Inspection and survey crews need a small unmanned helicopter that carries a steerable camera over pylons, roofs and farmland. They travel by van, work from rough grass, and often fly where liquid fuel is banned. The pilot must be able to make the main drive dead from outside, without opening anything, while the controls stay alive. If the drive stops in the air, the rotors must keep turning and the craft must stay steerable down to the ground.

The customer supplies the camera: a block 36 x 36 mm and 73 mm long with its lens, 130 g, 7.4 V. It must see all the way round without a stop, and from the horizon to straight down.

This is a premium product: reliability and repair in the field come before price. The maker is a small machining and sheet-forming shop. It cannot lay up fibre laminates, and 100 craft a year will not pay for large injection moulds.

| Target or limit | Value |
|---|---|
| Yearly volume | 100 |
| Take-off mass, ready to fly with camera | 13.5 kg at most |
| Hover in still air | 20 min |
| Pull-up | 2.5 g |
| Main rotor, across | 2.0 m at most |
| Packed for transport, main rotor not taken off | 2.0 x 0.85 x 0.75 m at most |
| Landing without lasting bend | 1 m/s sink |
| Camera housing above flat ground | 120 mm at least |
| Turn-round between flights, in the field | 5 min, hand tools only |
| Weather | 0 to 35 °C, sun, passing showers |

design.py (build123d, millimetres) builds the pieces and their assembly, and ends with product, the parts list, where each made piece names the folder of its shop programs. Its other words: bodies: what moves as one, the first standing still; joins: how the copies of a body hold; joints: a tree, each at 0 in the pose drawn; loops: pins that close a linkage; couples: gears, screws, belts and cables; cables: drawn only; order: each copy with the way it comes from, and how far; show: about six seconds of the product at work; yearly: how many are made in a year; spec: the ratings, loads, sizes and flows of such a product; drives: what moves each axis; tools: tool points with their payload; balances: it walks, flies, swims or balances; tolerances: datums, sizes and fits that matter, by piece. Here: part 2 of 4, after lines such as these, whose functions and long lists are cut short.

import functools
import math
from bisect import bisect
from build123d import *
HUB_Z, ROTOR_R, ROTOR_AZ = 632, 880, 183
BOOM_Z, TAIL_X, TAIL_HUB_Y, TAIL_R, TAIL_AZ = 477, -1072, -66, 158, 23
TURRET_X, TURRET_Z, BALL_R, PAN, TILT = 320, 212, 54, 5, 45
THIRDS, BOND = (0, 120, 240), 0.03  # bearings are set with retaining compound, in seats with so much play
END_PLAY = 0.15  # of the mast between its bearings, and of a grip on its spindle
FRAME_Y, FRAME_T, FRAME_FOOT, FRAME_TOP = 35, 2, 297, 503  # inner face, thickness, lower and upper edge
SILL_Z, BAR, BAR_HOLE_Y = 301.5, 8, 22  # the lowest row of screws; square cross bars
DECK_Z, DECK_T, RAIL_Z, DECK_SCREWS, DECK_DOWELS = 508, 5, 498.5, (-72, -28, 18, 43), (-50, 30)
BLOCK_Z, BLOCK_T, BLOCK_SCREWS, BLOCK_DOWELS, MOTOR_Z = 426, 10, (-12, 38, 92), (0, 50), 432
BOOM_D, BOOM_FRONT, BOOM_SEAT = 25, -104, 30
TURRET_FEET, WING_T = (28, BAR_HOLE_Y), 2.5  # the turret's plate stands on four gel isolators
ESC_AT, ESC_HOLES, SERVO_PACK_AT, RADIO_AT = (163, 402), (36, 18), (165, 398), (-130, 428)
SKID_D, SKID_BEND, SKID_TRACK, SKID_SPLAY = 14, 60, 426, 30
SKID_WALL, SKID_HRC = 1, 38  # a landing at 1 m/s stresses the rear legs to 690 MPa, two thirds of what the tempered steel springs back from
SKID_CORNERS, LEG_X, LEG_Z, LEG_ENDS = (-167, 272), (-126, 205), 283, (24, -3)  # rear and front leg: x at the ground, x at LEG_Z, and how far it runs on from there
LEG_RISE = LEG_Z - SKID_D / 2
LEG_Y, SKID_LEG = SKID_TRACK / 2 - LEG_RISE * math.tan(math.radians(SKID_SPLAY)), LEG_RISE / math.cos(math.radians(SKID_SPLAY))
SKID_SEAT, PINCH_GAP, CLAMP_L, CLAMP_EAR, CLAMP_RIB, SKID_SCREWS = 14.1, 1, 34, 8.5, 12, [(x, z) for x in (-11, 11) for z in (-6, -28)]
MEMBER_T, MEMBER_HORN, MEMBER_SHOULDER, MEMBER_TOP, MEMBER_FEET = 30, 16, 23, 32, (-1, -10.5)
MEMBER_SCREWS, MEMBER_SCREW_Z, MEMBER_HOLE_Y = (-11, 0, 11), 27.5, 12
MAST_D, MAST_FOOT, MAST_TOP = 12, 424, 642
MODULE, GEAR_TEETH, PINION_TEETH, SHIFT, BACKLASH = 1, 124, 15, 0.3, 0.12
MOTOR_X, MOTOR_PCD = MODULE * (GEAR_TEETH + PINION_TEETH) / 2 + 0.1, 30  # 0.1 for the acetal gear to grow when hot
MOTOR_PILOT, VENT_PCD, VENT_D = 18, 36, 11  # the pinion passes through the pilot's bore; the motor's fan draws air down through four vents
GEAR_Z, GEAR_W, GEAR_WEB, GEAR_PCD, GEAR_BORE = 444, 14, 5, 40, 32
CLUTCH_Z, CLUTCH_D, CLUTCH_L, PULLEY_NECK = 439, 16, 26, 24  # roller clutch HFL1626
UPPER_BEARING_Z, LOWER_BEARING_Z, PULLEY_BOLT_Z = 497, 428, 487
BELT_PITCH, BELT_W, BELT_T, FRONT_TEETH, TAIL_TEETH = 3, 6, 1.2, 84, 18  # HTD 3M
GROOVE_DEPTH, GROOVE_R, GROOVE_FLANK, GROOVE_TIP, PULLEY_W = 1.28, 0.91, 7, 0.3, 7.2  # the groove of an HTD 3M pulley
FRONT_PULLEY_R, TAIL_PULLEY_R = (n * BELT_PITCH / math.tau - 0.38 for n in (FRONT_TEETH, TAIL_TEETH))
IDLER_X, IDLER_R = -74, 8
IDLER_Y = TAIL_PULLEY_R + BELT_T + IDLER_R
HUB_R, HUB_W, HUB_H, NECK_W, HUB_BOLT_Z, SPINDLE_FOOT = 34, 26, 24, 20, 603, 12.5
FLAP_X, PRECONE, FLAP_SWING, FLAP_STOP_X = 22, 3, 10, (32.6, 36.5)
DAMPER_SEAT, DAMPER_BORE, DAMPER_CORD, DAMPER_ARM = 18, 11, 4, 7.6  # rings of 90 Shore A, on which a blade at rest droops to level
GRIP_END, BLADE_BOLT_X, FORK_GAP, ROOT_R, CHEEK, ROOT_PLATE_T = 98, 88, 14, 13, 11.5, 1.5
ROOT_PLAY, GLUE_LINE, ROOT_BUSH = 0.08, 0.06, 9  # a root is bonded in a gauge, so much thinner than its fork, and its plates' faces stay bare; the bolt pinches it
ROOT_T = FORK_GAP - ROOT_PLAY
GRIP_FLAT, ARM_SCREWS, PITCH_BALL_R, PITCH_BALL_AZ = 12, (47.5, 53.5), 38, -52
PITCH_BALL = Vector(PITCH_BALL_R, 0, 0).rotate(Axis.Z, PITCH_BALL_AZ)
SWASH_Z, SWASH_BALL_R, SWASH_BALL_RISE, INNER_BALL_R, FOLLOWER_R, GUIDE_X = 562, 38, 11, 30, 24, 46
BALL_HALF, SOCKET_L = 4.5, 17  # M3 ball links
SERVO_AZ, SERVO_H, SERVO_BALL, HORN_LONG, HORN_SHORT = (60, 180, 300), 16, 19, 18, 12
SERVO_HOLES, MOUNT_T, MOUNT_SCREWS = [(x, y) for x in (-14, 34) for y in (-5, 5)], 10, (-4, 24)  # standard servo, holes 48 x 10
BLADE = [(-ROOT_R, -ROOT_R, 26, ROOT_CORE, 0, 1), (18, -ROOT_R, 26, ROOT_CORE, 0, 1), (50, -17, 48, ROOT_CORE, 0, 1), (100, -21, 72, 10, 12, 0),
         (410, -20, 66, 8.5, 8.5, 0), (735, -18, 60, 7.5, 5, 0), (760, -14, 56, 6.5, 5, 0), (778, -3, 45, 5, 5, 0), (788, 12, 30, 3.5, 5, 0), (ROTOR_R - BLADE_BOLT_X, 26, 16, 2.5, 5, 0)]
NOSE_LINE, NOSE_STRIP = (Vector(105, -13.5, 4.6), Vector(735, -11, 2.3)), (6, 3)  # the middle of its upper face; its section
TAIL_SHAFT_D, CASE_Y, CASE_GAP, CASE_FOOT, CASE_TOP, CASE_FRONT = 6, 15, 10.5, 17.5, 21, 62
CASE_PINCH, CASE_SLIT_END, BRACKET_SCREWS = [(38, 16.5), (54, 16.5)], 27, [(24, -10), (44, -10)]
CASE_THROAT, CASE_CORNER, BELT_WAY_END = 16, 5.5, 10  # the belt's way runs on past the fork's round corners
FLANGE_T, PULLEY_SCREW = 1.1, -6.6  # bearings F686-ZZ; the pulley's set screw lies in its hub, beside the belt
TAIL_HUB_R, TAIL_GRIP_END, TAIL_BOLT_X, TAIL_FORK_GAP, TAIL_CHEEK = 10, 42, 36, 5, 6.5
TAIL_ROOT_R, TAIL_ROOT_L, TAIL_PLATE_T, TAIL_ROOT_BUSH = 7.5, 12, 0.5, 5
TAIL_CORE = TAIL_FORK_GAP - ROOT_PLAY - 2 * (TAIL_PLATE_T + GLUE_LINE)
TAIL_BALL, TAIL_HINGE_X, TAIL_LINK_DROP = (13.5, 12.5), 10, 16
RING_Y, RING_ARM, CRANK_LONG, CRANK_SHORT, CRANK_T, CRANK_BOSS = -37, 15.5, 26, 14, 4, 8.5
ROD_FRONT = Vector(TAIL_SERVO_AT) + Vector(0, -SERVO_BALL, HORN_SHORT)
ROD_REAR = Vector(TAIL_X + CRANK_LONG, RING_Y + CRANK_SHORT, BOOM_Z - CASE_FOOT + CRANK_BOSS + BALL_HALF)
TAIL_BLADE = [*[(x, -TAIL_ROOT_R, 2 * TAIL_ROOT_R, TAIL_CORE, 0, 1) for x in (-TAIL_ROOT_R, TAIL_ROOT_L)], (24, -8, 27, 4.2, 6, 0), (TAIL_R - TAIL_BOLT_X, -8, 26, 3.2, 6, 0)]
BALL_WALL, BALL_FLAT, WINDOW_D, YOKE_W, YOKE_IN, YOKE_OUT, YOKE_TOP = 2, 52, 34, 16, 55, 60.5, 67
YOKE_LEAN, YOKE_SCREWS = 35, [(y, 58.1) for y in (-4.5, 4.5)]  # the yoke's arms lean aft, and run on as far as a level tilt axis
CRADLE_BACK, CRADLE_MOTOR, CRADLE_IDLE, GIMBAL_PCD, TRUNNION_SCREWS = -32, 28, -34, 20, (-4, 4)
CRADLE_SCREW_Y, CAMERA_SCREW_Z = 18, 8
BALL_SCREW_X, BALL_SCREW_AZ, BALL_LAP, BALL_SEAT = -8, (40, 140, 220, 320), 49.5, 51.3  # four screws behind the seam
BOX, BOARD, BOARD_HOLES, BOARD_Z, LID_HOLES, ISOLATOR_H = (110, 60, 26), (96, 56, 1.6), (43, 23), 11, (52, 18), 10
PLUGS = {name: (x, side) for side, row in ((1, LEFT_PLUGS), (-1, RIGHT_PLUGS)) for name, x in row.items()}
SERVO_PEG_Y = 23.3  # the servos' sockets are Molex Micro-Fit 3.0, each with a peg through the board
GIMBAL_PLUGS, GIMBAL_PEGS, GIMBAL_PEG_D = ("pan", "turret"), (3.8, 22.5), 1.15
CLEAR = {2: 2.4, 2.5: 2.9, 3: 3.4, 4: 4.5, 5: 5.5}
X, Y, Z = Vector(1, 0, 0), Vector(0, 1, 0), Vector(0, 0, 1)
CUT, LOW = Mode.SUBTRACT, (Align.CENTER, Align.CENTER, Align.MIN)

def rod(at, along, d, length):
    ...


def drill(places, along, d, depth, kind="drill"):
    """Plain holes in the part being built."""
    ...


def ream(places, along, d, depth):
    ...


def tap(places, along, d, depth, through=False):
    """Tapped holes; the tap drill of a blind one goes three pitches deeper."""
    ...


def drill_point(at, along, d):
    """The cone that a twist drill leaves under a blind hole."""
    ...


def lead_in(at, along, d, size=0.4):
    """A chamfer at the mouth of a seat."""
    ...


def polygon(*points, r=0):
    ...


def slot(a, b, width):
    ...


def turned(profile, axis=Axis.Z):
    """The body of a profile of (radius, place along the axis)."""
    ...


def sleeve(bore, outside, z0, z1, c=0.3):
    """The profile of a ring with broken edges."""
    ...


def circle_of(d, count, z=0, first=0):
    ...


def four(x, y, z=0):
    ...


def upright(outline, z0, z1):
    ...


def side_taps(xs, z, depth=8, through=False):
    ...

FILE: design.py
def make_flight_board():
    with BuildPart() as board:
        with BuildSketch():
            RectangleRounded(*BOARD[:2], 5)
            with Locations(*four(*BOARD_HOLES)):
                Circle(1.6, mode=CUT)
            with Locations(*[(x, side * SERVO_PEG_Y) for name, (x, side) in PLUGS.items() if "servo" in name]):
                Circle(1.5, mode=CUT)
            with Locations(*[(x + s * GIMBAL_PEGS[0], side * GIMBAL_PEGS[1]) for x, side in map(PLUGS.get, GIMBAL_PLUGS) for s in (-1, 1)]):
                Circle(GIMBAL_PEG_D / 2, mode=CUT)
        extrude(amount=BOARD[2])
    return board.part


# ---------------------------------------------------------------- skids
def skid_place(side):
    """The plane of a skid's loop: its x runs along the ground, its y up the legs. side: -1 right, 1 left."""
    return Pos(0, side * SKID_TRACK / 2, SKID_D / 2) * Rot(90 + side * SKID_SPLAY, 0, 0)


def skid_line():
    """The corners of the tube's centre line."""
    (a, b), (p, q) = [Vector(x, 0) for x in SKID_CORNERS], [Vector(x, SKID_LEG) for x in LEG_X]
    return [p + (p - a).normalized() * LEG_ENDS[0], a, b, q + (q - b).normalized() * LEG_ENDS[1]]


def make_skid():
    with BuildPart() as skid:
        with BuildLine() as path:
            FilletPolyline(*skid_line(), radius=SKID_BEND)
        with BuildSketch(Plane(skid_line()[0], z_dir=skid_line()[1] - skid_line()[0])):
            Circle(SKID_D / 2)
            Circle(SKID_D / 2 - SKID_WALL, mode=CUT)
        sweep(path=path.line)
    return skid.part


def leg_splay(k):
    """The angle of a leg in its crossmember's plane."""
    return math.degrees(math.atan2(SKID_TRACK / 2 - LEG_Y, math.hypot(LEG_X[k] - SKID_CORNERS[k], LEG_RISE)))


def leg_end(k, side):
    """The end of a leg in its crossmember: z runs up the leg, and y points outward."""
    return Pos(0, side * LEG_Y, 0) * Rot(side * leg_splay(k), 0, 0) * Pos(0, 0, LEG_ENDS[k]) * Rot(0, 0, 90 - 90 * side)


def make_crossmember(k):
    """Two horns with half-round seats for the legs, whose ends stop against the seats' floors"""
    end, splay, foot = leg_end(k, 1), math.radians(leg_splay(k)), MEMBER_FEET[k]

    def beside_leg(inward, z):
        return LEG_Y - inward / math.cos(splay) - z * math.tan(splay), z

    heel = [(end * Pos(0, -inward, -CLAMP_L)).position for inward in (MEMBER_HORN, PINCH_GAP / 2)]
    half = [beside_leg(MEMBER_HORN, foot), *[(p.Y, p.Z) for p in heel], beside_leg(PINCH_GAP / 2, MEMBER_SHOULDER), (FRAME_Y, MEMBER_SHOULDER), (FRAME_Y, MEMBER_TOP)]
    window = [beside_leg(MEMBER_HORN + 1, z) for z in (foot + 5, MEMBER_TOP - 4)]
    with BuildPart() as member:
        with BuildSketch(Plane.YZ) as outline:
            add(polygon(*half, *[(-y, z) for y, z in half[::-1]]))
            fillet([v for v in outline.vertices() if abs(v.Y - foot) < 0.01], 5.5)
            add(polygon(*window, *[(-y, z) for y, z in window[::-1]], r=5.5), mode=CUT)
        extrude(amount=MEMBER_T / 2, both=True)
        side_taps(MEMBER_SCREWS, MEMBER_SCREW_Z)
        tap([(0, s * MEMBER_HOLE_Y, foot) for s in (-1, 1)], Z, 3, 5, True)
        for end in (leg_end(k, side) for side in (-1, 1)):
            add(rod((0, (SKID_SEAT - SKID_D) / 2, 0), -Z, SKID_SEAT, CLAMP_L + 1).moved(end), mode=CUT)
            tap([point(end, (x, -PINCH_GAP / 2, z)) for x, z in SKID_SCREWS], way(end, -Y), 4, 9)
    return member.part


def make_rear_crossmember():
    return make_crossmember(0)


def make_front_crossmember():
    return make_crossmember(1)


def make_skid_clamp():
    """The cap over a leg. Its z runs up the leg, from the tube's end."""
    axis = Y * (SKID_D - SKID_SEAT) / 2
    half = [(MEMBER_T / 2, PINCH_GAP / 2), (MEMBER_T / 2, CLAMP_EAR), (SKID_D / 2, CLAMP_EAR), (SKID_D / 2, CLAMP_RIB)]
    with BuildPart() as clamp:
        with BuildSketch():
            add(polygon(*half, *[(-x, y) for x, y in half[::-1]]))
            with Locations(axis):
                Circle(SKID_SEAT / 2, mode=CUT)
        extrude(amount=-CLAMP_L)
        lead_in(axis - Z * CLAMP_L, Z, SKID_SEAT, 0.5)
        drill([(x, CLAMP_EAR, z) for x, z in SKID_SCREWS], -Y, CLEAR[4], CLAMP_EAR - PINCH_GAP / 2)
    return clamp.part


# ---------------------------------------------------------------- main drive
def toothed(teeth, shift):
    """The outline of a 20 degree involute gear, with a tooth on x."""
    pitch, angle = MODULE * teeth / 2, math.radians(20)
    base, tip, root = pitch * math.cos(angle), pitch + MODULE * (1 + shift), pitch - MODULE * (1.25 - shift)

    def flank(r, side, turn):
        a = math.acos(min(base / r, 1))
        half = (MODULE * (math.pi / 2 + 2 * shift * math.tan(angle)) - BACKLASH) / (2 * pitch) + math.tan(angle) - angle - math.tan(a) + a
        return Vector(r * math.cos(turn + side * half), r * math.sin(turn + side * half))

    edges = []
    for k in range(teeth):
        turn, middle = math.tau * k / teeth, (max(root, base) + tip) / 2
        rise, fall = [flank(r, -1, turn) for r in (root, middle, tip)], [flank(r, 1, turn) for r in (tip, middle, root)]
        edges += [Edge.make_three_point_arc(*rise), Edge.make_line(rise[-1], fall[0]), Edge.make_three_point_arc(*fall),
                  Edge.make_line(fall[-1], flank(root, -1, turn + math.tau / teeth))]
    return Face(Wire(edges))


def make_main_gear(teeth=True):
    with BuildPart() as gear:
        with BuildSketch():
            if teeth:
                add(toothed(GEAR_TEETH, -SHIFT))
            else:
                Circle(MODULE * (GEAR_TEETH / 2 + 1 - SHIFT))
            for k in range(6):
                add(Rot(0, 0, 60 * k) * polygon((27, -9), (45, -20), (53, 0), (45, 20), (27, 9), r=5.5), mode=CUT)
        extrude(amount=GEAR_W)
        with Locations((0, 0, GEAR_WEB)):
            Cylinder(54, GEAR_W, align=LOW, mode=CUT)
        drill([(0, 0, GEAR_WEB)], -Z, GEAR_BORE, GEAR_WEB, "bore")
        drill(circle_of(GEAR_PCD, 6, GEAR_WEB, 30), -Z, CLEAR[3], GEAR_WEB)
    return gear.part


PINION_TIP = MODULE * (PINION_TEETH / 2 + 1 + SHIFT)
PINION = [(3.3, -8), (6.1, -8), (6.4, -7.7), (6.4, -1), (PINION_TIP, -1), (PINION_TIP, GEAR_W + 1), (3.3, GEAR_W + 1), (3 + BOND / 2, GEAR_W + 0.7), (3 + BOND / 2, -7.7)]


def make_pinion():
    with BuildPart() as pinion:
        add(turned(PINION))
        with BuildSketch(Plane.XY.offset(-1)):
            Circle(PINION_TIP + 1)
            add(toothed(PINION_TEETH, SHIFT), mode=CUT)
        extrude(amount=GEAR_W + 2, mode=CUT)
        tap([(6.4, 0, -4.5)], -X, 4, 4.4, True)
    return pinion.part


GEAR_PILOT, CUP_SEAT = GEAR_BORE / 2 - 0.02, 10.98  # the clutch's drawn cup, 22 across, is 0.04 tight
GEAR_HUB = [(11.4, 0), (23.6, 0), (24, 0.4), (24, GEAR_Z - CLUTCH_Z), (GEAR_PILOT, GEAR_Z - CLUTCH_Z), (GEAR_PILOT, CLUTCH_L - 0.5), (GEAR_PILOT - 0.5, CLUTCH_L), (11.4, CLUTCH_L), (CUP_SEAT, CLUTCH_L - 0.4), (CUP_SEAT, 0.4)]
MAST_SPACER = [(6.05, 0), (8, 0), (8, 1), (12, 1), (12, CLUTCH_Z - LOWER_BEARING_Z - 8), (6.05, CLUTCH_Z - LOWER_BEARING_Z - 8)]  # the gear's hub runs on it in autorotation
SLEEVE_TOP = UPPER_BEARING_Z - END_PLAY
CLUTCH_SLEEVE = [(6.51, CLUTCH_Z), (7.7, CLUTCH_Z), (8, CLUTCH_Z + 0.3), (8, SLEEVE_TOP - 0.3), (7.7, SLEEVE_TOP), (6.51, SLEEVE_TOP), (6.01, SLEEVE_TOP - 0.5), (6.01, CLUTCH_Z + 0.5)]
MAST = sleeve(0, MAST_D, MAST_FOOT, MAST_TOP, 0.6)


def make_gear_hub():
    with BuildPart() as hub:
        add(turned(GEAR_HUB))
        tap(circle_of(GEAR_PCD, 6, GEAR_Z - CLUTCH_Z, 30), -Z, 3, GEAR_Z - CLUTCH_Z, True)
    return hub.part


def make_turned(profile, axis=Axis.Z):
    with BuildPart() as piece:
        add(turned(profile, axis))
    return piece.part


def make_clutch_sleeve():
    """The hardened race of the clutch's rollers; it carries torque to the mast's cross bolt, and lift to the upper bearing."""
    with BuildPart() as race:
        add(turned(CLUTCH_SLEEVE))
        drill([(0, CLUTCH_D / 2, PULLEY_BOLT_Z)], -Y, 4.1, CLUTCH_D)
    return race.part


def make_mast():
    with BuildPart() as mast:
        add(turned(MAST))
        tap([(0, 0, MAST_TOP)], -Z, 4, 10)
        drill([(0, MAST_D / 2, z) for z in (PULLEY_BOLT_Z, HUB_BOLT_Z)], -Y, 4.1, MAST_D)
    return mast.part


def grooved(radius, teeth):
    """The outline of an HTD 3M pulley, with a groove on x: a round floor, flared flanks and rounded tips."""
    floor, up, out = X * (radius - GROOVE_DEPTH), X.rotate(Axis.Z, GROOVE_FLANK), Y.rotate(Axis.Z, GROOVE_FLANK)
    foot = floor + X * GROOVE_R + out * GROOVE_R
    beside = foot + out * GROOVE_TIP
    flank = up * (math.sqrt((radius - GROOVE_TIP) ** 2 - beside.dot(out) ** 2) - beside.dot(up))
    tip = beside + flank
    ahead = [foot, foot + flank, tip + (tip.normalized() - out).normalized() * GROOVE_TIP, tip.normalized() * radius]
    behind, edges = [Vector(p.X, -p.Y) for p in ahead[::-1]], []
    land = [(X * radius).rotate(Axis.Z, 180 / teeth), behind[0].rotate(Axis.Z, 360 / teeth)]
    for k in range(teeth):
        p = [q.rotate(Axis.Z, 360 * k / teeth) for q in (*behind, floor, *ahead, *land)]
        edges += [Edge.make_three_point_arc(*p[i:i + 3]) for i in (0, 3, 6, 8)] + [Edge.make_line(*p[i:i + 2]) for i in (2, 5)]
    return Face(Wire(edges))


PULLEY_FOOT, PULLEY_TOP = CLUTCH_Z + CLUTCH_L + 0.3 - BOOM_Z, 15


def make_front_pulley():
    """Drives the tail from the rotor's side of the clutch; its foot keeps the gear's hub down."""
    with BuildPart() as pulley:
        with BuildSketch():
            add(grooved(FRONT_PULLEY_R, FRONT_TEETH))
            with PolarLocations(25, 6):
                Circle(9, mode=CUT)
        extrude(amount=PULLEY_W / 2, both=True)
        with BuildSketch(Plane.XY.offset(PULLEY_W / 2)):
            RectangleRounded(PULLEY_NECK, PULLEY_NECK, 7)
        extrude(amount=PULLEY_TOP - PULLEY_W / 2)
        with Locations((0, 0, PULLEY_FOOT)):
            Cylinder(11.5, -PULLEY_FOOT, align=LOW)
        ream([(0, 0, PULLEY_TOP)], -Z, CLUTCH_D + 0.02, PULLEY_TOP - PULLEY_FOOT)
        lead_in((0, 0, PULLEY_TOP), -Z, CLUTCH_D + 0.02)
        drill([(0, PULLEY_NECK / 2, PULLEY_BOLT_Z - BOOM_Z)], -Y, 4.1, PULLEY_NECK)
    return pulley.part


IDLER = [(5.3, -4), (9.5, -4), (9.5, -3.2), (IDLER_R, -3.2), (IDLER_R, 3.7), (IDLER_R - 0.3, 4), (4.2, 4), (4.2, 2), (5 + BOND / 2, 2), (5 + BOND / 2, -3.7)]
IDLER_POST = [(1.6, 2), (2.5, 2), (2.5, 4.5), (9.5, 4.5), (9.5, 5.5), (4, 7), (4, FRAME_TOP - BOOM_Z), (1.6, FRAME_TOP - BOOM_Z)]  # its flange keeps the belt down


# ---------------------------------------------------------------- head
def star(arms, width, hub_r, inside):
    """A disc with straight arms, given as (direction, reach); inside is the radius between them."""
    face = Face(Wire.make_circle(hub_r)).fuse(*[Rot(0, 0, az) * polygon((0, -width / 2), (r, -width / 2), (r, width / 2), (0, width / 2)) for az, r in arms]).face()
    roots = [v for v in face.vertices() if Vector(v).length < hub_r + 0.01 and any(abs(abs(Vector(v).rotate(Axis.Z, -az).Y) - width / 2) < 0.01 and Vector(v).rotate(Axis.Z, -az).X > 0 for az, _ in arms)]
    return face.fillet_2d(inside, roots)


def make_hub():
    foot = HUB_BOLT_Z - HUB_Z - 7
    with BuildPart() as hub:
        with BuildSketch() as outline:
            arm = [(HUB_R, -HUB_W / 2), (HUB_R, HUB_W / 2), (HUB_W / 2 / math.tan(math.radians(60)), HUB_W / 2)]
            add(polygon(*[Vector(p).rotate(Axis.Z, az) for az in THIRDS for p in arm]))
            fillet(outline.vertices().sort_by_distance((0, 0, 0))[:3], 5.5)
        extrude(amount=HUB_H / 2, both=True)
        with BuildSketch():
            RectangleRounded(NECK_W, NECK_W, 6)
        extrude(amount=foot)
        ream([(0, 0, foot)], Z, MAST_D + 0.02, HUB_H / 2 - foot)
        lead_in((0, 0, foot), Z, MAST_D + 0.02)
        drill([(0, NECK_W / 2, HUB_BOLT_Z - HUB_Z)], -Y, 4.1, NECK_W)
        for az in THIRDS:
            out = X.rotate(Axis.Z, az)
            coned, mouth = X.rotate(Axis.Y, -PRECONE).rotate(Axis.Z, az), HUB_R - FLAP_X + 0.6
            drill([out * FLAP_X + coned * mouth], -coned, DAMPER_SEAT, mouth + FLAP_X - SPINDLE_FOOT)
            drill_point(out * FLAP_X - coned * (FLAP_X - SPINDLE_FOOT), -coned, DAMPER_SEAT)
            lead_in(out * FLAP_X + coned * mouth, -coned, DAMPER_SEAT, 1.2)
            ream([out * FLAP_X + Z.cross(out) * HUB_W / 2], -Z.cross(out), 8, HUB_W)  # shoulder screw ISO 7379
    return hub.part


HEAD_CAP = [(2.25, 0), (15, 0), (15, 1), (12, 2.5), (2.25, 2.5)]
SPINDLE_END = 67 + END_PLAY  # the washer seats on it, and leaves the grip's bearings free
# The barrel holds the flapping bush, and has a damper on each side; no steel reaches the hub's bore
SPINDLE = [(0, SPINDLE_FOOT), (DAMPER_BORE / 2 - 0.4, SPINDLE_FOOT), (DAMPER_BORE / 2, SPINDLE_FOOT + 0.4), (DAMPER_BORE / 2, FLAP_X - 5.5), (7.3, FLAP_X - 5.5), (8, FLAP_X - 4.5), (8, FLAP_X + 4.5),
           (7.3, FLAP_X + 5.5), (DAMPER_BORE / 2, FLAP_X + 5.5), (DAMPER_BORE / 2, FLAP_STOP_X[0]), (5, FLAP_STOP_X[0]), (5, 39.5), (3.99, 39.5), (3.99, SPINDLE_END - 0.3), (3.7, SPINDLE_END), (0, SPINDLE_END)]
# An acetal cone keeps the outer damper in; the dampers stiffen as the blade flaps, and at the end of its swing the cone lies down on the bore
STOP_CONE = [((DAMPER_SEAT / 2 - 0.02 - (x - FLAP_X) * math.sin(math.radians(FLAP_SWING))) / math.cos(math.radians(FLAP_SWING)), x) for x in (FLAP_STOP_X[0] + 0.4, FLAP_STOP_X[1])]
FLAP_STOP = [(5.25, FLAP_STOP_X[0]), (STOP_CONE[0][0], FLAP_STOP_X[0]), *STOP_CONE, (4.96, FLAP_STOP_X[1]), (4.96, FLAP_STOP_X[0] + 0.3)]
GRIP = [(6.5, 37), (11, 37), (13, 43), (13, 80), (12, GRIP_END), (8 + BOND / 2, GRIP_END), (8 + BOND / 2, 39.5), (6.5, 39.5)]
GRIP_RING = [(5.8, 44.5), (7.68, 44.5), (7.98, 44.8), (7.98, 56.2), (7.68, 56.5), (5.8, 56.5), (4.5, 55.7), (4.5, 45.3)]
BUSH = [(2.05, 0), (2.98, 0), (2.98, 4.2), (4, 4.2), (4, 5.2), (2.05, 5.2)]
BLADE_BUSH = sleeve(6.1, ROOT_BUSH, -ROOT_T / 2 + 0.1, ROOT_T / 2 - 0.1, 0.1)
TAIL_BLADE_BUSH = sleeve(3.1, TAIL_ROOT_BUSH, -TAIL_CORE / 2 - 0.4, TAIL_CORE / 2 + 0.4, 0.1)


def make_spindle():
    with BuildPart() as spindle:
        add(turned(SPINDLE, Axis.X))
        tap([(SPINDLE_END, 0, 0)], -X, 5, 12)
        ream([(FLAP_X, 8, 0)], -Y, 10, 16)  # wrapped bush ISO 3547
    return spindle.part


FORK_LEAD = 0.5


def fork(start, end, gap, cheek, r):
    """Cuts a grip's slot for the blade, its lead-in, and the flats for its bolt."""
    for z, high in ((0, gap), (cheek + 2, 4), (-cheek - 2, 4)):
        with Locations((start, 0, z)):
            Box(end - start, 2 * r, high, align=(Align.MIN, Align.CENTER, Align.CENTER), mode=CUT)
    mouth = polygon((end - FORK_LEAD, -gap / 2), (end, -gap / 2 - FORK_LEAD), (end, gap / 2 + FORK_LEAD), (end - FORK_LEAD, gap / 2))
    extrude(Plane.XZ * mouth, amount=r, both=True, mode=CUT)


def make_grip():
    with BuildPart() as grip:
        add(turned(GRIP, Axis.X))
        fork(BLADE_BOLT_X - 16, GRIP_END, FORK_GAP, CHEEK, 14)
        with Locations((36, -GRIP_FLAT, 0)):
            Box(26, 4, 20, align=(Align.MIN, Align.MAX, Align.CENTER), mode=CUT)
        drill([(BLADE_BOLT_X, 0, CHEEK)], -Z, 6.1, 2 * CHEEK)
        drill([(x, -GRIP_FLAT, 0) for x in ARM_SCREWS], Y, 3.2, 5)
    return grip.part


def make_grip_ring():
    with BuildPart() as ring:
        add(turned(GRIP_RING, Axis.X))
        tap([(x, -8, 0) for x in ARM_SCREWS], Y, 3, 4.5, True)
    return ring.part


def make_pitch_arm():
    face, base = PITCH_BALL.Y + BALL_HALF, -GRIP_FLAT - 4.5
    with BuildPart() as arm:
        with BuildSketch() as outline:
            add(polygon((58, -GRIP_FLAT), (41, -GRIP_FLAT), (33, face + 5), (PITCH_BALL.X - 5, face + 5), (PITCH_BALL.X - 5, face), (34.5, face), (42.5, base), (58, base)))
            fillet([v for v in outline.vertices() if 25 < v.X < 50], 3.5)
            fillet([v for v in outline.vertices() if not 25 < v.X < 50], 1)
        extrude(amount=4, both=True)
        drill([(x, base, 0) for x in ARM_SCREWS], Y, 3.2, 4.5)
        tap([(PITCH_BALL.X, face, 0)], Y, 3, 5, True)
    return arm.part


def aerofoil(span, lead, chord, thick, incidence, square):
    """The upper and lower curve of a blade's section: a symmetric aerofoil, or with square = 1 the flat root."""
    wing = [(0, 0), (0, 0.35), (0.05, 0.72), (0.16, 0.98), (0.32, 1.04), (0.55, 0.85), (0.8, 0.48), (0.93, 0.23), (1, 0.7 / thick)]
    root = [(0, 0), (0, 0.6), (0.01, 1), (0.12, 1), (0.3, 1), (0.7, 1), (0.88, 1), (0.99, 1), (1, 0.6)]
    points = [(u + (a - u) * square, v + (b - v) * square) for (u, v), (a, b) in zip(wing, root)]
    return [Edge.make_bspline([Vector(span, lead + u * chord, s * v * thick / 2).rotate(Axis.X, -incidence) for u, v in points], [0, 0, 0, *range(7), 6, 6, 6], 3) for s in (1, -1)]


def blade(rows, bore):
    frames = [Wire([upper, Edge.make_line(upper @ 1, lower @ 1), lower]) for upper, lower in (aerofoil(*row) for row in rows)]
    r = -rows[0][0]
    with BuildPart() as body:
        add(Solid.make_loft(frames, ruled=True))
        with BuildSketch():
            with Locations((-r, 0)):
                Rectangle(1.9 * r, 3 * r)
            Circle(r - 0.01, mode=CUT)
        extrude(amount=r, both=True, mode=CUT)
        drill([(0, 0, rows[0][3] / 2)], -Z, bore, rows[0][3])
    return body.part


NOSE_L = round((NOSE_LINE[1] - NOSE_LINE[0]).length)
NOSE = Plane((NOSE_LINE[0] + NOSE_LINE[1]) / 2, x_dir=NOSE_LINE[1] - NOSE_LINE[0], z_dir=(NOSE_LINE[1] - NOSE_LINE[0]).cross(Y))


def nose_groove():
    return Solid.extrude(NOSE * slot((-NOSE_L / 2, 0), (NOSE_L / 2, 0), NOSE_STRIP[0] + 0.2), NOSE.z_dir * -10)


def make_main_blade():
    with BuildPart() as body:
        add(blade(BLADE, ROOT_BUSH + 0.1))
        add(nose_groove(), mode=CUT)
    return body.part


def make_nose_strip():
    with BuildPart() as strip:
        Box(NOSE_L, *NOSE_STRIP, align=(Align.CENTER, Align.CENTER, Align.MAX))
    return strip.part


def make_nose_fill():
    """Epoxy that is poured over the strip and sanded flush with the aerofoil."""
    with BuildPart() as fill:
        add(blade(BLADE, ROOT_BUSH + 0.1) & nose_groove())
        add(Solid.make_box(NOSE_L, NOSE_STRIP[0] + 1, 5, Plane((-NOSE_L / 2, -NOSE_STRIP[0] / 2 - 0.5, -NOSE_STRIP[1]))).moved(NOSE.location), mode=CUT)
    return fill.part


def make_root_plate():
    """Bonded on each face of a blade's root, it brings the blade's pull to the bolt"""
    with BuildPart() as plate:
        with BuildSketch() as outline:
            Circle(ROOT_R - 0.01)
            add(polygon((0, 0.01 - ROOT_R), (18, 0.01 - ROOT_R), (49, -15), (49, 28), (18, ROOT_R - 0.01), (0, ROOT_R - 0.01)))
            fillet([v for v in outline.vertices() if v.X > 10], 4)
        extrude(amount=ROOT_PLATE_T)
        drill([(0, 0, ROOT_PLATE_T)], -Z, ROOT_BUSH + 0.1, ROOT_PLATE_T)
    return plate.part


# ---------------------------------------------------------------- swashplate and servos
SWASH_TOP = SWASH_BALL_RISE + 4
# The turning ring's seat takes a spherical plain bearing GE15C, whose ball rides the mast on a bronze sleeve
INNER_RING = [(13.3, -4.5), (14.7, -4.5), (15 - BOND / 2, -4.2), (15 - BOND / 2, 3.5), (16.5, 3.5), (16.5, 7), (26.5, 7), (26.5, SWASH_TOP), (12, SWASH_TOP), (12, 4.5), (13 + BOND / 2, 4.5), (13 + BOND / 2, -4.2)]
SWASH_SLEEVE = [(6.3, -8), (7.2, -8), (7.5 - BOND / 2, -7.7), (7.5 - BOND / 2, 6), (8.5, 6), (8.5, 8), (6.3, 8), (MAST_D / 2 + 0.015, 7.7), (MAST_D / 2 + 0.015, -7.7)]


def make_swash_inner():
    lugs = [(az + PITCH_BALL_AZ, INNER_BALL_R - BALL_HALF) for az in THIRDS] + [(0, FOLLOWER_R - BALL_HALF)]
    with BuildPart() as ring:
        add(turned(INNER_RING))
        with BuildSketch(Plane.XY.offset(7)):
            Circle(30)
            add(star(lugs, 8, 16.5, 2.7), mode=CUT)
        extrude(amount=8, mode=CUT)
        for az, r in lugs:
            out = X.rotate(Axis.Z, az)
            tap([out * r + Z * SWASH_BALL_RISE], -out, 3, 6 if az else r - 11.8, through=not az)
    return ring.part

def make_swash_outer():
    face = SWASH_BALL_R - BALL_HALF
    with BuildPart() as ring:
        with BuildSketch(Plane.XY.offset(4)):
            add(star([(az, face) for az in (0, *SERVO_AZ)], 8, 24, 3.2))
        extrude(amount=-9)
        drill([(0, 0, 4)], -Z, 42 + BOND, 7.5, "bore")  # bearing 6806
        drill([(0, 0, 4)], -Z, 39, 9, "mill")
        lead_in((0, 0, 4), -Z, 42)
        for az in (0, *SERVO_AZ):
            tap([X.rotate(Axis.Z, az) * face], -X.rotate(Axis.Z, az), 3, 6.5)
    return ring.part


GUIDE_ROLLER = sleeve(4.03, 6, -9, 9, 0.2)  # it floats 1 each way on its screw


def make_swash_guide():
    """The slot that keeps the swashplate's still ring from turning."""
    middle = SWASH_Z - DECK_Z
    with BuildPart() as guide:
        with BuildSketch(Plane.YZ):
            add(polygon((-11, 0), (11, 0), (11, 14), (8, 32), (8, middle + 20), (-8, middle + 20), (-8, 32), (-11, 14), r=3.2))
            add(slot((0, middle - 13), (0, middle + 13), 6.08), mode=CUT)
        extrude(amount=3.5, both=True)
        tap([(0, s * 6, 0) for s in (-1, 1)], Z, 3, 9)
    return guide.part


def make_follower_arm():
    """Swings on the hub's cross bolt and turns the swashplate with the mast."""
    inner, outer = NECK_W / 2 + 0.1, NECK_W / 2 + 4.1
    half = [(-5, inner), (-5, outer), (15, outer), (20, 6.1), (FOLLOWER_R + 4, 6.1), (FOLLOWER_R + 4, 3.1), (17.5, 3.1)]
    with BuildPart() as arm:
        with BuildSketch() as outline:
            add(polygon((13.5, inner), *half, *[(x, -y) for x, y in half[::-1]], (13.5, -inner)))
            fillet([v for v in outline.vertices() if 13 < v.X < 21], 2.7)
        extrude(amount=4.5, both=True)
        ream([(0, outer, 0)], -Y, 6, 2 * outer)
        ream([(FOLLOWER_R, 6.1, 0)], -Y, 2.98, 12.2)
    return arm.part


def make_servo_mount():
    """Its z is the servo's shaft, and its foot lies at -y."""
    with BuildPart() as mount:
        with BuildSketch() as outline:
            add(polygon((-18, -SERVO_H), (38, -SERVO_H), (38, 9), (30.3, 9), (30.3, -10.3), (-10.3, -10.3), (-10.3, 9), (-18, 9)))
            fillet([v for v in outline.vertices() if abs(v.Y + 10.3) < 0.1], 2.7)
        extrude(amount=-MOUNT_T)
        tap([(x, y, 0) for x, y in SERVO_HOLES], -Z, 3, MOUNT_T, True)
        tap([(x, -SERVO_H, -MOUNT_T / 2) for x in MOUNT_SCREWS], Y, 3, SERVO_H - 10.3, True)
    return mount.part


# ---------------------------------------------------------------- tail
def make_tail_case():
    """Its origin is on the tail shaft's axis, midway between the bearings"""
    with BuildPart() as case:
        with BuildSketch(Plane.XZ):
            add(polygon((-11, -10), (16, -CASE_FOOT), (CASE_FRONT, -CASE_FOOT), (CASE_FRONT, CASE_TOP), (30, CASE_TOP), (-11, 10), r=4))
        extrude(amount=CASE_Y, both=True)
        with BuildSketch():
            with Locations((CASE_THROAT, 0)):
                RectangleRounded(40, 2 * CASE_GAP, CASE_CORNER, align=(Align.MAX, Align.CENTER))
        extrude(amount=CASE_TOP, both=True, mode=CUT)
        add(upright(slot((CASE_SLIT_END, 0), (CASE_FRONT + 2, 0), 2), 10, CASE_TOP), mode=CUT)  # the slit stops short of the bearings' cheeks
        drill([(CASE_FRONT, 0, 0)], -X, BOOM_D, CASE_FRONT - BOOM_SEAT, "bore")
        drill([(CASE_FRONT, 0, 0)], -X, BOOM_D - 2, CASE_FRONT - BELT_WAY_END, "mill")
        lead_in((CASE_FRONT, 0, 0), -X, BOOM_D)
        ream([(0, -CASE_Y, 0)], Y, 13 + BOND, 2 * CASE_Y)  # bearings F686
        drill([(x, -CASE_Y, z) for x, z in CASE_PINCH], Y, 3.2, CASE_Y)
        tap([(x, CASE_Y, z) for x, z in CASE_PINCH], -Y, 3, CASE_Y - 1, True)
        tap([(x, y, -CASE_FOOT) for x, y in BRACKET_SCREWS], Z, 3, 4.8)
    return case.part


TAIL_SHAFT = sleeve(0, TAIL_SHAFT_D, -CASE_Y, 5.8 - TAIL_HUB_Y, 0.4)
SHAFT_FLATS = (round(PULLEY_SCREW + 0.5), -TAIL_HUB_Y - 2)
TAIL_GRIP = [(4, 10.5), (10, 10.5), (10, 16.5), (7, 16.5), (7, TAIL_GRIP_END - 0.4), (6.6, TAIL_GRIP_END), (5 + BOND / 2, TAIL_GRIP_END), (5 + BOND / 2, 12), (4, 12)]
SLIDER = [(3.015, -3.5), (4.75, -3.5), (4.75, -2), (4 - BOND / 2, -2), (4 - BOND / 2, 15.2), (3.7, 15.5), (3.015, 15.5)]


def make_tail_shaft():
    """Its z points outboard; the set screws of pulley and hub bear on flats."""
    with BuildPart() as shaft:
        add(turned(TAIL_SHAFT))
        tap([(0, 0, TAIL_SHAFT[3][1])], -Z, 3, 6)
        with Locations(*[(-4.5, 0, z) for z in SHAFT_FLATS]):
            Box(4, 8, 6, mode=CUT)
    return shaft.part


def make_tail_hub():
    with BuildPart() as hub:
        with BuildSketch() as outline:
            RegularPolygon(TAIL_HUB_R, 6, major_radius=False, rotation=30)
            fillet(outline.vertices(), 4)
        extrude(amount=6, both=True)
        ream([(0, 0, 6)], -Z, TAIL_SHAFT_D + 0.01, 12)
        lead_in((0, 0, -6), Z, TAIL_SHAFT_D + 0.01)
        for az in THIRDS:
            tap([X.rotate(Axis.Z, az) * TAIL_HUB_R], -X.rotate(Axis.Z, az), 4, 8, True)
        tap([(-TAIL_HUB_R, 0, -2)], X, 4, 8, True)
    return hub.part


def make_tail_grip():
    face = TAIL_BALL[1] - 3
    with BuildPart() as grip:
        add(turned(TAIL_GRIP, Axis.X))
        with BuildSketch(Plane.YZ.offset(10.5)):
            Circle(11)
            add(star([(0, face)], 5, 7, 2.7), mode=CUT)
        extrude(amount=6, mode=CUT)
        fork(TAIL_BOLT_X - 8, TAIL_GRIP_END, TAIL_FORK_GAP, TAIL_CHEEK, 8)
        drill([(TAIL_BOLT_X, 0, TAIL_CHEEK)], -Z, 3.1, 2 * TAIL_CHEEK)
        tap([(TAIL_BALL[0], face, 0)], -Y, 2, face - 4, True)
    return grip.part


def make_tail_blade():
    return blade(TAIL_BLADE, TAIL_ROOT_BUSH + 0.1)


def make_tail_root_plate():
    """Bonded on each face of a tail blade's root, it brings the blade's pull to the bush"""
    r = TAIL_ROOT_R - 0.01
    with BuildPart() as plate:
        with BuildSketch() as outline:
            Circle(r)
            add(polygon((0, -r), (TAIL_ROOT_L, -r), (TAIL_ROOT_L, r), (0, r)))
            fillet([v for v in outline.vertices() if v.X > 5], 1.5)
            Circle(TAIL_ROOT_BUSH / 2 + 0.05, mode=CUT)
        extrude(amount=TAIL_PLATE_T)
    return plate.part


def make_spider():
    """The slider's three arms, which carry the tail links."""
    face = TAIL_BALL[1] - 2.5
    arm = [(TAIL_HINGE_X + 3, face - 7), (TAIL_HINGE_X + 3, face), (2, face)]
    with BuildPart() as spider:
        with BuildSketch():
            add(polygon(*[Vector(p).rotate(Axis.Z, az) for az in THIRDS for p in arm], r=2))
        extrude(amount=2.5, both=True)
        Cylinder(4.75, RING_Y - TAIL_HUB_Y - TAIL_LINK_DROP - 2, align=(Align.CENTER, Align.CENTER, Align.MAX))
        ream([(0, 0, 2.5)], -Z, 8, RING_Y - TAIL_HUB_Y - TAIL_LINK_DROP + 0.5)
        for az in THIRDS:
            tap([Vector(TAIL_HINGE_X, face).rotate(Axis.Z, az)], -Y.rotate(Axis.Z, az), 2, 4)
    return spider.part


def make_slider_ring():
    with BuildPart() as ring:
        with BuildSketch():
            add(star([(-90, RING_ARM - 4)], 6, 9, 2.7))
        extrude(amount=3, both=True)
        drill([(0, 0, 3)], -Z, 14 + BOND, 5, "bore")  # bearing MR148
        drill([(0, 0, 3)], -Z, 12, 6, "mill")
        lead_in((0, 0, 3), -Z, 14, 0.3)
        tap([(0, 4 - RING_ARM, 0)], Y, 2.5, RING_ARM - 10, True)
    return ring.part


def make_bellcrank():
    with BuildPart() as crank:
        with BuildSketch() as outline:
            add(polygon((-CRANK_LONG - 4.5, -4.5), (5, -5), (4, CRANK_SHORT + 4), (-4, CRANK_SHORT + 4), (-5, 4.5), (-CRANK_LONG - 4.5, 4.5), r=3.5))
        extrude(amount=CRANK_T)
        with Locations((0, CRANK_SHORT, 0)):
            Cylinder(3.5, CRANK_BOSS, align=LOW)
        ream([(0, 0, CRANK_T)], -Z, 6, CRANK_T)
        ream([(-CRANK_LONG, 0, CRANK_T)], -Z, 5.03, CRANK_T)
        tap([(0, CRANK_SHORT, CRANK_BOSS)], -Z, 3, CRANK_BOSS, True)
    return crank.part


def make_crank_bracket():
    with BuildPart() as bracket:
        with BuildSketch():
            add(polygon((19, -5), (19, RING_Y - 6), (33, RING_Y - 6), (33, -16), (49, -16), (49, -5), r=3))
            with Locations(*BRACKET_SCREWS):
                Circle(CLEAR[3] / 2, mode=CUT)
        extrude(amount=-4)
        tap([(CRANK_LONG, RING_Y, 0)], -Z, 4, 4, True)
    return bracket.part


PUSHROD_L = round((ROD_FRONT - ROD_REAR).length) - 18


def make_pushrod():
    with BuildPart() as pushrod:
        Cylinder(1.5, PUSHROD_L)
    return pushrod.part


# ---------------------------------------------------------------- turret
WING_Z = BAR / 2 + ISOLATOR_H


def make_turret_plate():
    """Its wings stand on the isolators; its boss reaches down to the pan motor and holds the slip ring"""
    top = WING_Z + WING_T
    with BuildPart() as plate:
        with BuildSketch(Plane.XY.offset(WING_Z)):
            RectangleRounded(2 * TURRET_FEET[0] + 10, 2 * TURRET_FEET[1] + 10, 5)
        extrude(amount=WING_T)
        with BuildSketch(Plane.XY.offset(WING_Z)):
            Circle(20)
        extrude(amount=-WING_Z - BAR / 2)
        drill([(0, 0, top)], -Z, 26, top - BAR / 2, "mill")
        drill([(0, 0, BAR / 2)], -Z, 12.5, BAR)
        drill(circle_of(32, 4, top, 45), -Z, CLEAR[2.5], top + BAR / 2)
        drill(four(*TURRET_FEET, top), -Z, CLEAR[3], WING_T)
        tap(circle_of(18, 2, BAR / 2, 90), -Z, 2.5, BAR, True)
    return plate.part


YOKE_R = math.hypot(YOKE_IN, 8), math.hypot(YOKE_OUT, 8)


def make_yoke():
    with BuildPart() as yoke:
        with BuildSketch(Plane.YZ) as outline:
            Circle(YOKE_R[1])
            Circle(YOKE_R[0], mode=CUT)
            with Locations((0, -32)):
                Rectangle(140, 80, mode=CUT)
            with Locations(((YOKE_IN + YOKE_OUT) / 2, 0), (-(YOKE_IN + YOKE_OUT) / 2, 0)):
                Rectangle(YOKE_OUT - YOKE_IN, 16)
            fillet([v for v in outline.vertices() if abs(abs(v.X) - YOKE_IN) < 0.1 and v.Y > 0], 6)
        extrude(amount=YOKE_W / 2, both=True)
        drill([(YOKE_W / 2, y, z) for y, z in YOKE_SCREWS], -X, 2.7, YOKE_W)
        for s in (-1, 1):
            drill([(x, s * YOKE_OUT, 0) for x in TRUNNION_SCREWS], -s * Y, CLEAR[2.5], YOKE_OUT - YOKE_IN)
    return yoke.part


def make_yoke_head():
    """Reaches aft from the pan motor to the yoke's crown"""
    crown = [Vector(YOKE_W / 2, r).rotate(Axis.Z, YOKE_LEAN) for r in (45, YOKE_R[1])]
    with BuildPart() as head:
        with BuildSketch(Plane.XZ):
            add(polygon(*crown, (-15, YOKE_TOP), (15, YOKE_TOP), (15, 45)))
            Circle(YOKE_R[0], mode=CUT)
        extrude(amount=YOKE_W / 2, both=True)
        drill([(0, 0, YOKE_TOP)], -Z, 6, 14)
        drill(circle_of(GIMBAL_PCD, 2, YOKE_TOP), -Z, CLEAR[2.5], 14)
        drill(circle_of(GIMBAL_PCD, 2, YOKE_TOP - 14), Z, 5, 7, "counterbore")
        tap([Vector(YOKE_W / 2, y, z).rotate(Axis.Y, -YOKE_LEAN) for y, z in YOKE_SCREWS], X.rotate(Axis.Y, -YOKE_LEAN), 2.5, 5.5)
    return head.part


DRIVE_TRUNNION = [(1.5, CRADLE_MOTOR + 15), (13.5, CRADLE_MOTOR + 15), (13.5, CRADLE_MOTOR + 18), (7, CRADLE_MOTOR + 18), (7, YOKE_IN - 0.3), (6.7, YOKE_IN), (1.5, YOKE_IN)]
IDLE_TRUNNION = [(0, 28), (2.6, 28), (2.995, 28.4), (2.995, 34.5), (7, 38.5), (7, YOKE_IN - 0.3), (6.7, YOKE_IN), (0, YOKE_IN)]


def make_drive_trunnion():
    with BuildPart() as trunnion:
        add(turned(DRIVE_TRUNNION))
        drill(circle_of(GIMBAL_PCD, 2, CRADLE_MOTOR + 18, 90), -Z, CLEAR[2.5], 3)
        tap([(x, 0, YOKE_IN) for x in TRUNNION_SCREWS], -Z, 2.5, 6)
        with Locations((0, 0, YOKE_IN)):
            Box(3, 8, 4, align=(Align.CENTER, Align.MAX, Align.MAX), mode=CUT)  # the flex cable's way
    return trunnion.part


def make_idle_trunnion():
    with BuildPart() as trunnion:
        add(turned(IDLE_TRUNNION))
        tap([(x, 0, YOKE_IN) for x in TRUNNION_SCREWS], -Z, 2.5, 6)
    return trunnion.part


def make_cradle():
    """Carries the camera between tilt motor and bearing"""
    with BuildPart() as cradle:
        with BuildSketch() as outline:
            add(polygon((CRADLE_BACK, CRADLE_IDLE), (11, CRADLE_IDLE), (11, CRADLE_IDLE + 6), (CRADLE_BACK + 4, CRADLE_IDLE + 6),
                        (CRADLE_BACK + 4, CRADLE_MOTOR - 3), (14, CRADLE_MOTOR - 3), (14, CRADLE_MOTOR), (CRADLE_BACK, CRADLE_MOTOR)))
            fillet([v for v in outline.vertices() if v.X < 0], 5.2)
        extrude(amount=13, both=True)
        ream([(0, CRADLE_IDLE, 0)], Y, 13 + BOND, 6)  # bearing 686
        drill([(0, CRADLE_MOTOR, 0)], -Y, 6, 3)
        drill([(s * GIMBAL_PCD / 2, CRADLE_MOTOR, 0) for s in (-1, 1)], -Y, CLEAR[2.5], 3)
        drill([(CRADLE_BACK, 0, s * CAMERA_SCREW_Z) for s in (-1, 1)], X, CLEAR[2.5], 4)
        tap([(CRADLE_BACK, s * CRADLE_SCREW_Y, 0) for s in (-1, 1)], X, 2.5, 4, True)
    return cradle.part


def ball(r, side):
    flat = BALL_FLAT - BALL_R + r
    return Solid.make_sphere(r, Plane((0, 0, 0), x_dir=-side * X, z_dir=Y)) & Solid.make_box(2 * BALL_R + 2, 2 * flat, 2 * BALL_R + 2, Plane((-BALL_R - 1, -flat, -BALL_R - 1)))


def ball_screws(r):
    """The places of the screws that join the ball's halves, r from its axis; each z points outward."""
    return [Rot(az, 0, 0) * Pos(BALL_SCREW_X, 0, r) for az in BALL_SCREW_AZ]


def ball_half(side, bosses):
    """The front (1) or rear (-1) half of the ball, with its bosses."""
    with BuildPart() as half:
        add(ball(BALL_R, side))
        add(ball(BALL_R - BALL_WALL, side), mode=CUT)
        add([boss & ball(BALL_R - BALL_WALL / 2, side) for boss in bosses])
        Box(BALL_R, 3 * BALL_R, 3 * BALL_R, align=(Align.MIN if side > 0 else Align.MAX, Align.CENTER, Align.CENTER), mode=Mode.INTERSECT)
        add(rod((0, -BALL_R, 0), Y, 15, 2 * BALL_R), mode=CUT)
    return half.part


def make_ball_front():
    """Four tongues reach into the rear half and take its screws."""
    tongue = Solid.make_box(45, 9, 6, Plane((-4.5, -4.5, -6)))
    with BuildPart() as half:
        add(ball_half(1, [rod((46, 0, 0), X, WINDOW_D + 5, 8)]))
        add([tongue.moved(place) & ball(BALL_R - BALL_WALL / 2, 1) for place in ball_screws(BALL_LAP)])
        add([rod((48, 0, 0), X, WINDOW_D + 0.4, 8), rod((40, 0, 0), X, WINDOW_D - 4, 10)], mode=CUT)  # the window
        add([rod((0, 0, 0), -Z, 1.7, 6).moved(place) for place in ball_screws(BALL_LAP)], mode=CUT)
    return half.part


def make_ball_rear():
    places, pad = [(CRADLE_BACK, s * CRADLE_SCREW_Y, 0) for s in (-1, 1)], Solid.make_box(30, 9, 6, Plane((-15, -4.5, 0)))
    with BuildPart() as half:
        add(ball_half(-1, [rod(p, -X, 9, 22) for p in places] + [pad.moved(place) for place in ball_screws(BALL_LAP)]))
        for r, d in ((BALL_LAP, 2.6), (BALL_SEAT, 4.8)):
            add([rod((0, 0, 0), Z, d, 6).moved(place) for place in ball_screws(r)], mode=CUT)
        for p in places:
            add([rod(p, -X, CLEAR[2.5], 6), rod(Vector(p) - X * 5, -X, 5.4, 20)], mode=CUT)
    return half.part


# ---------------------------------------------------------------- bought parts, to their catalogue sizes
HEADS = {"ISO4762": {2: (3.8, 2, 1.5), 2.5: (4.5, 2.5, 2), 3: (5.5, 3, 2.5), 4: (7, 4, 3), 5: (8.5, 5, 4)},
         "ISO7380": {2.5: (4.7, 1.4, 1.5), 3: (5.7, 1.65, 2), 4: (7.6, 2.2, 2.5)}}  # head diameter, height, key
FLANGES = {2.5: (6, 0.5), 4: (9.4, 0.8)}  # of flanged button screws: diameter, thickness
NUTS = {3: (5.5, 2.4, 4), 4: (7, 3.2, 5), 6: (10, 5.2, 7)}


def key_socket(size, z, depth):
    return upright(polygon(*circle_of(size / math.cos(math.pi / 6), 6)), z - depth, z)


@functools.cache
def make_screw(standard, d, length):
    head, high, key = HEADS[standard][d]
    top = [(head / 2, high * 0.9), (head * 0.46, high)] if standard == "ISO4762" else [(head / 2, high * 0.15), (head * 0.45, high * 0.4), (head * 0.36, high * 0.7), (key * 0.62, high)]
    with BuildPart() as screw:
        add(turned([(0, -length), (d * 0.38, -length), (d / 2, d * 0.12 - length), (d / 2, 0), (head / 2, 0), *top, (0, high)]))
        add(key_socket(key, high, high * 0.55), mode=CUT)
    return screw.part


def make_set_screw(d, length):
    with BuildPart() as screw:
        add(turned([(0, -length), (d * 0.38, -length), (d / 2, d * 0.12 - length), (d / 2, 0), (0, 0)]))
        add(key_socket(d / 2, 0, 1.5), mode=CUT)
    return screw.part


def make_flanged_screw(d, length):
    with BuildPart() as screw:
        add(make_screw("ISO7380", d, length))
        add(rod((0, 0, 0), Z, *FLANGES[d]))
    return screw.part


def make_shoulder_screw(d, length, thread_d, thread_l, head, high, key):
    """A screw with a ground shoulder or a plain shank."""
    r, tip, shoulder = thread_d / 2, -length - thread_l, d / 2 - 0.005
    with BuildPart() as screw:
        add(turned([(0, tip), (r - 0.4, tip), (r, tip + 0.4), (r, -length), (shoulder, -length), (shoulder, 0), (head / 2, 0), (head / 2, high - 0.4), (head / 2 - 0.4, high), (0, high)]))
        add(key_socket(key, high, 0.7 * high), mode=CUT)
    return screw.part


def make_nut(d):
    flats, hexagon, high = NUTS[d]
    with BuildPart() as nut:
        add(key_socket(flats, hexagon, hexagon))
        Cylinder(flats * 0.45, high, align=LOW)
        Cylinder(d / 2, high, align=LOW, mode=CUT)
    return nut.part


def make_ring(bore, outside, high, z=0):
    with BuildPart() as ring:
        add(rod((0, 0, z), Z, outside, high))
        if bore:
            add(rod((0, 0, z), Z, bore, high), mode=CUT)
    return ring.part


def make_race(bore, outside, width, outer, flange=0):
    """The inner ring of a shielded ball bearing, or its outer ring with balls and shields."""
    land, deep, middle = bore / 2 + 0.16 * (outside - bore), 0.07 * (outside - bore), width / 2

    def raceway(r):
        return [(r, middle - deep), (r - deep, middle), (r, middle + deep)]

    if not outer:
        return make_turned([(bore / 2 + 0.2, 0), (land, 0), *raceway(land), (land, width), (bore / 2 + 0.2, width), (bore / 2, width - 0.2), (bore / 2, 0.2)])
    a, b, r = land + 0.03, outside / 2 - 0.16 * (outside - bore), outside / 2
    rim = [(r + flange, 0), (r + flange, FLANGE_T), (r, FLANGE_T)] if flange else [(r - 0.2, 0), (r, 0.2)]
    return make_turned([(a, 0.3), (b, 0.3), (b, 0), *rim, (r, width - 0.2), (r - 0.2, width), (b, width), (b, width - 0.3), (a, width - 0.3), *raceway(a)[::-1]])


def make_ball(d, bore, length, neck=0):
    """A bored ball; with a neck, that of a ball link."""
    with BuildPart() as ball_:
        Sphere(d / 2)
        if neck:
            Cylinder(neck / 2, length)
        Box(d, d, length, mode=Mode.INTERSECT)
        Cylinder(bore / 2, length, mode=CUT)
    return ball_.part


def make_ball_race():
    with BuildPart() as race:
        add(turned(sleeve(19, 26, -4.5, 4.5, 0.3)))
        Sphere(11.02, mode=CUT)
    return race.part


def make_link_socket():
    """Its shank runs along x."""
    with BuildPart() as socket:
        Cylinder(5.75, 4)
        add(Solid.make_cone(2, 3, 4, Plane((4.5, 0, 0), z_dir=X)))
        add(rod((8.5, 0, 0), X, 6, SOCKET_L - 8.5))
        Sphere(4.03, mode=CUT)
        add(rod((7.5, 0, 0), X, 3, SOCKET_L), mode=CUT)
    return socket.part


def make_eye_link(length, ball_d, eye_d, width, eye_width, r):
    """A link with a ball socket at its origin and a plain eye along x."""
    along, half = (Z, r) if width == eye_width else (Y, eye_width / 2)
    with BuildPart() as link:
        with BuildSketch():
            Circle(ball_d * 0.72)
            add(polygon((0, -half * 0.7), (length, -half), (length, half), (0, half * 0.7)))
        extrude(amount=width / 2, both=True)
        Sphere(ball_d / 2 + 0.03, mode=CUT)
        add(rod(X * length - along * eye_width / 2, along, 2 * r, eye_width))
        add(rod(X * length - along * eye_width, along, eye_d, 2 * eye_width), mode=CUT)
    return link.part


TAIL_LINK_L = math.hypot(TAIL_BALL[0] - TAIL_HINGE_X, TAIL_LINK_DROP)


def make_ball_stud():
    with BuildPart() as stud:
        Sphere(2.5)
        add(turned([(0, 0), (1.25, 0), (1.25, 3), (2.25, 3), (2.25, 4), (1.25, 4), (1.25, 7.5), (0, 7.5)]))
    return stud.part


def make_block(size, r, holes=(), d=3, depth=6):
    """A cased unit that stands on z = 0, with tapped holes in its base."""
    with BuildPart() as unit:
        with BuildSketch():
            RectangleRounded(*size[:2], r)
        extrude(amount=size[2])
        if holes:
            add([rod(p, Z, d, depth) for p in holes], mode=CUT)
    return unit.part


def make_controller():
    with BuildPart() as unit:
        add(make_block((88, 48, 24), 3, four(*ESC_HOLES), 3, 7))
        with Locations((0, 0, 21)), GridLocations(1, 6, 1, 7):
            Box(88, 3, 6, mode=CUT)
    return unit.part


def make_strap(width, high, broad=20):
    with BuildPart() as strap:
        with BuildSketch(Plane.YZ):
            RectangleRounded(width + 2, high + 2, 1)
            Rectangle(width, high, mode=CUT)
        extrude(amount=broad / 2, both=True)
    return strap.part


def make_motor_stator():
    """It hangs from its mounting face at z = 0; air passes down through its windings."""
    pilot = MOTOR_PILOT / 2 - 0.02
    with BuildPart() as stator:
        add(turned([(3.05, 2), (pilot - 0.3, 2), (pilot, 1.7), (pilot, 0), (24, 0), (28, -4), (28, -9), (22.5, -9), (22.5, -47), (3.05, -47)]))
        add([rod(p, -Z, 4, 8) for p in circle_of(MOTOR_PCD, 4)] + [rod(p, -Z, VENT_D, 47) for p in circle_of(VENT_PCD, 4, 0, 45)], mode=CUT)
    return stator.part


def make_motor_rotor():
    """The spokes of its lower end are the blades of a fan."""
    with BuildPart() as rotor:
        add(turned([(0, 36), (2.7, 36), (3, 35.7), (3, -47.1), (10, -47.1), (10, -51), (23, -51), (23, -10), (28, -10), (28, -52), (24, -56), (0, -56)]))
        with Locations((4.5, 0, GEAR_Z - MOTOR_Z - 4.5)):
            Box(4, 8, 9, mode=CUT)
        with BuildSketch(Plane.XY.offset(-56)):
            with PolarLocations(0, 8):
                add(polygon((11, -3), (21, -7.5), (21, 7.5), (11, 3), r=1))
        extrude(amount=5, mode=CUT)
    return rotor.part


def make_gimbal_half(d, high, holes, bore, stator, shaft_bore=None):
    """Stator or rotor of a gimbal motor, with its mounting face at z = 0."""
    with BuildPart() as half:
        add(rod((0, 0, 0), Z, d, high - 0.05))
        if stator:
            add(rod((0, 0, 0), Z, bore + 4, high + 3))
        else:
            add(rod((0, 0, high - 3.1), Z, bore + 4.06, 4), mode=CUT)
        add([rod((0, 0, 0), Z, shaft_bore or bore, 30), *(rod(p, Z, 2.5, 5) for p in holes)], mode=CUT)
    return half.part


def make_slip_ring():
    with BuildPart() as body:
        add(turned([(2.55, -14), (6.2, -14), (6.2, 0), (12, 0), (12, 2), (6.2, 2), (6.2, 6), (0, 6), (0, -4), (2.55, -4)]))
        add([rod(p, Z, CLEAR[2.5], 2) for p in circle_of(18, 2, 0, 90)], mode=CUT)
    return body.part


def make_camera():
    with BuildPart() as camera:
        add(make_block((36, 36, 60), 3, [(s * CAMERA_SCREW_Z, 0, 0) for s in (-1, 1)], 2.5, 6))
        add(rod((0, 0, 60), Z, 28, 13))
    return camera.part


def make_servo():
    with BuildPart() as case:
        with BuildSketch(Plane.XY.offset(-28)):
            with Locations((10, 0)):
                RectangleRounded(40, 20, 2.6)
        extrude(amount=37)
        with BuildSketch():
            with Locations((10, 0)):
                RectangleRounded(55, 18, 2)
            with Locations(*SERVO_HOLES):
                Circle(CLEAR[3] / 2, mode=CUT)
        extrude(amount=2.5)
        add(rod((0, 0, 0), Z, 6.05, 9), mode=CUT)
    return case.part


def make_servo_output():
    with BuildPart() as shaft:
        add(rod((0, 0, 0.05), Z, 6, 12.95))
        add(rod((0, 0, 7), Z, 3, 6), mode=CUT)
    return shaft.part


def make_horn():
    with BuildPart() as horn:
        with BuildSketch(Plane.XY.offset(10)):
            Circle(5.5)
            add(slot((0, 0), (HORN_LONG, 0), 7))
        extrude(amount=4.5)
        add([rod((0, 0, 10), Z, 6, 3), rod((0, 0, 10), Z, 3.2, 5), *(rod((x, 0, 10), Z, 3, 5) for x in (HORN_SHORT, HORN_LONG))], mode=CUT)
    return horn.part


def make_tail_pulley():
    """Its set screw lies on -x. It is 0.2 shorter than the room between the bearings."""
    end = CASE_GAP - FLANGE_T - 0.1
    with BuildPart() as pulley:
        add(turned([(3.005, -end), (4, -end), (4, 0.3 - end), (6.5, 0.3 - end), (6.5, -4.3), (10.5, -4.3), (10.5, 4.3), (4, 4.3), (4, end), (3.005, end)]))
        with BuildSketch():
            Circle(11)
            add(grooved(TAIL_PULLEY_R, TAIL_TEETH), mode=CUT)
        extrude(amount=3.5, both=True, mode=CUT)
        add(rod((-10, 0, PULLEY_SCREW), X, 3, 8), mode=CUT)
    return pulley.part


def make_belt():
    """From the front pulley past the idlers, then with a quarter turn to the tail pulley; the teeth are not drawn"""
    idler, start, end = Vector(IDLER_X, IDLER_Y), BOOM_FRONT, TAIL_X + CASE_FRONT
    turn = math.atan2(idler.Y, idler.X) - math.acos((FRONT_PULLEY_R + BELT_T + IDLER_R) / idler.length)
    normal, half_way = Vector(math.cos(turn), math.sin(turn)), Vector(math.cos(turn / 2 + math.pi / 4), math.sin(turn / 2 + math.pi / 4))

    def loop(t):
        r, back, edges = FRONT_PULLEY_R + t, IDLER_R + BELT_T - t, []
        for s in (1, -1):
            a, b, c, d, e = (Vector(p.X, s * p.Y) for p in (normal * r, idler - normal * back, idler - half_way * back, idler - Y * back, Vector(start, IDLER_Y - back)))
            edges += [Edge.make_line(a, b), Edge.make_three_point_arc(b, c, d), Edge.make_line(d, e)]
        return Face(Wire([*edges, Edge.make_three_point_arc(edges[0] @ 0, X * r, edges[3] @ 0), Edge.make_line(edges[2] @ 1, edges[5] @ 1)]))

    with BuildPart() as belt:
        with BuildSketch():
            add(loop(BELT_T))
            add(loop(0), mode=CUT)
        extrude(amount=BELT_W / 2, both=True)
        for s in (1, -1):
            frame = Wire.make_polygon([(0, s * (TAIL_PULLEY_R + t), z * BELT_W / 2) for t, z in ((0, -1), (BELT_T, -1), (BELT_T, 1), (0, 1))])
            add(Solid.make_loft([Pos(start + (end - start) * k / 6, 0, 0) * Rot(-15 * k, 0, 0) * frame for k in range(7)]))
        with BuildSketch(Plane.XZ):
            for r, mode in ((TAIL_PULLEY_R + BELT_T, Mode.ADD), (TAIL_PULLEY_R, CUT)):
                add(slot((TAIL_X, 0), (end + 20, 0), 2 * r), mode=mode)
            with Locations((end + 30, 0)):
                Rectangle(60, 60, mode=CUT)
        extrude(amount=BELT_W / 2, both=True)
    return belt.part


def make_oring():
    with BuildPart() as ring:
        Torus((DAMPER_BORE + DAMPER_CORD) / 2, DAMPER_CORD / 2)
    return ring.part


def make_isolator(high, deep):
    with BuildPart() as isolator:
        add(turned([(1.5, 0), (5, 0), (5, 1.5), (4, high / 2), (5, high - 1.5), (5, high), (1.5, high), (1.5, high + 5), (0, high + 5), (0, deep), (1.5, deep)]))
    return isolator.part


def make_edge_strip(length):
    """It lies along x on a plate's edge at z = 0."""
    with BuildPart() as strip:
        with BuildSketch(Plane.YZ):
            with Locations((0, -1)):
                RectangleRounded(FRAME_T + 2, 4, 0.8)
            Rectangle(FRAME_T, 4, align=(Align.CENTER, Align.MAX), mode=CUT)
        extrude(amount=length / 2, both=True)
    return strip.part


def make_cable_clip():
    with BuildPart() as clip:
        with BuildSketch(Plane.YZ):
            with Locations((0, 8)):
                RectangleRounded(22.4, 16, 2.2)
                RectangleRounded(20, 13.6, 1, mode=CUT)
        extrude(amount=6, both=True)
    return clip.part
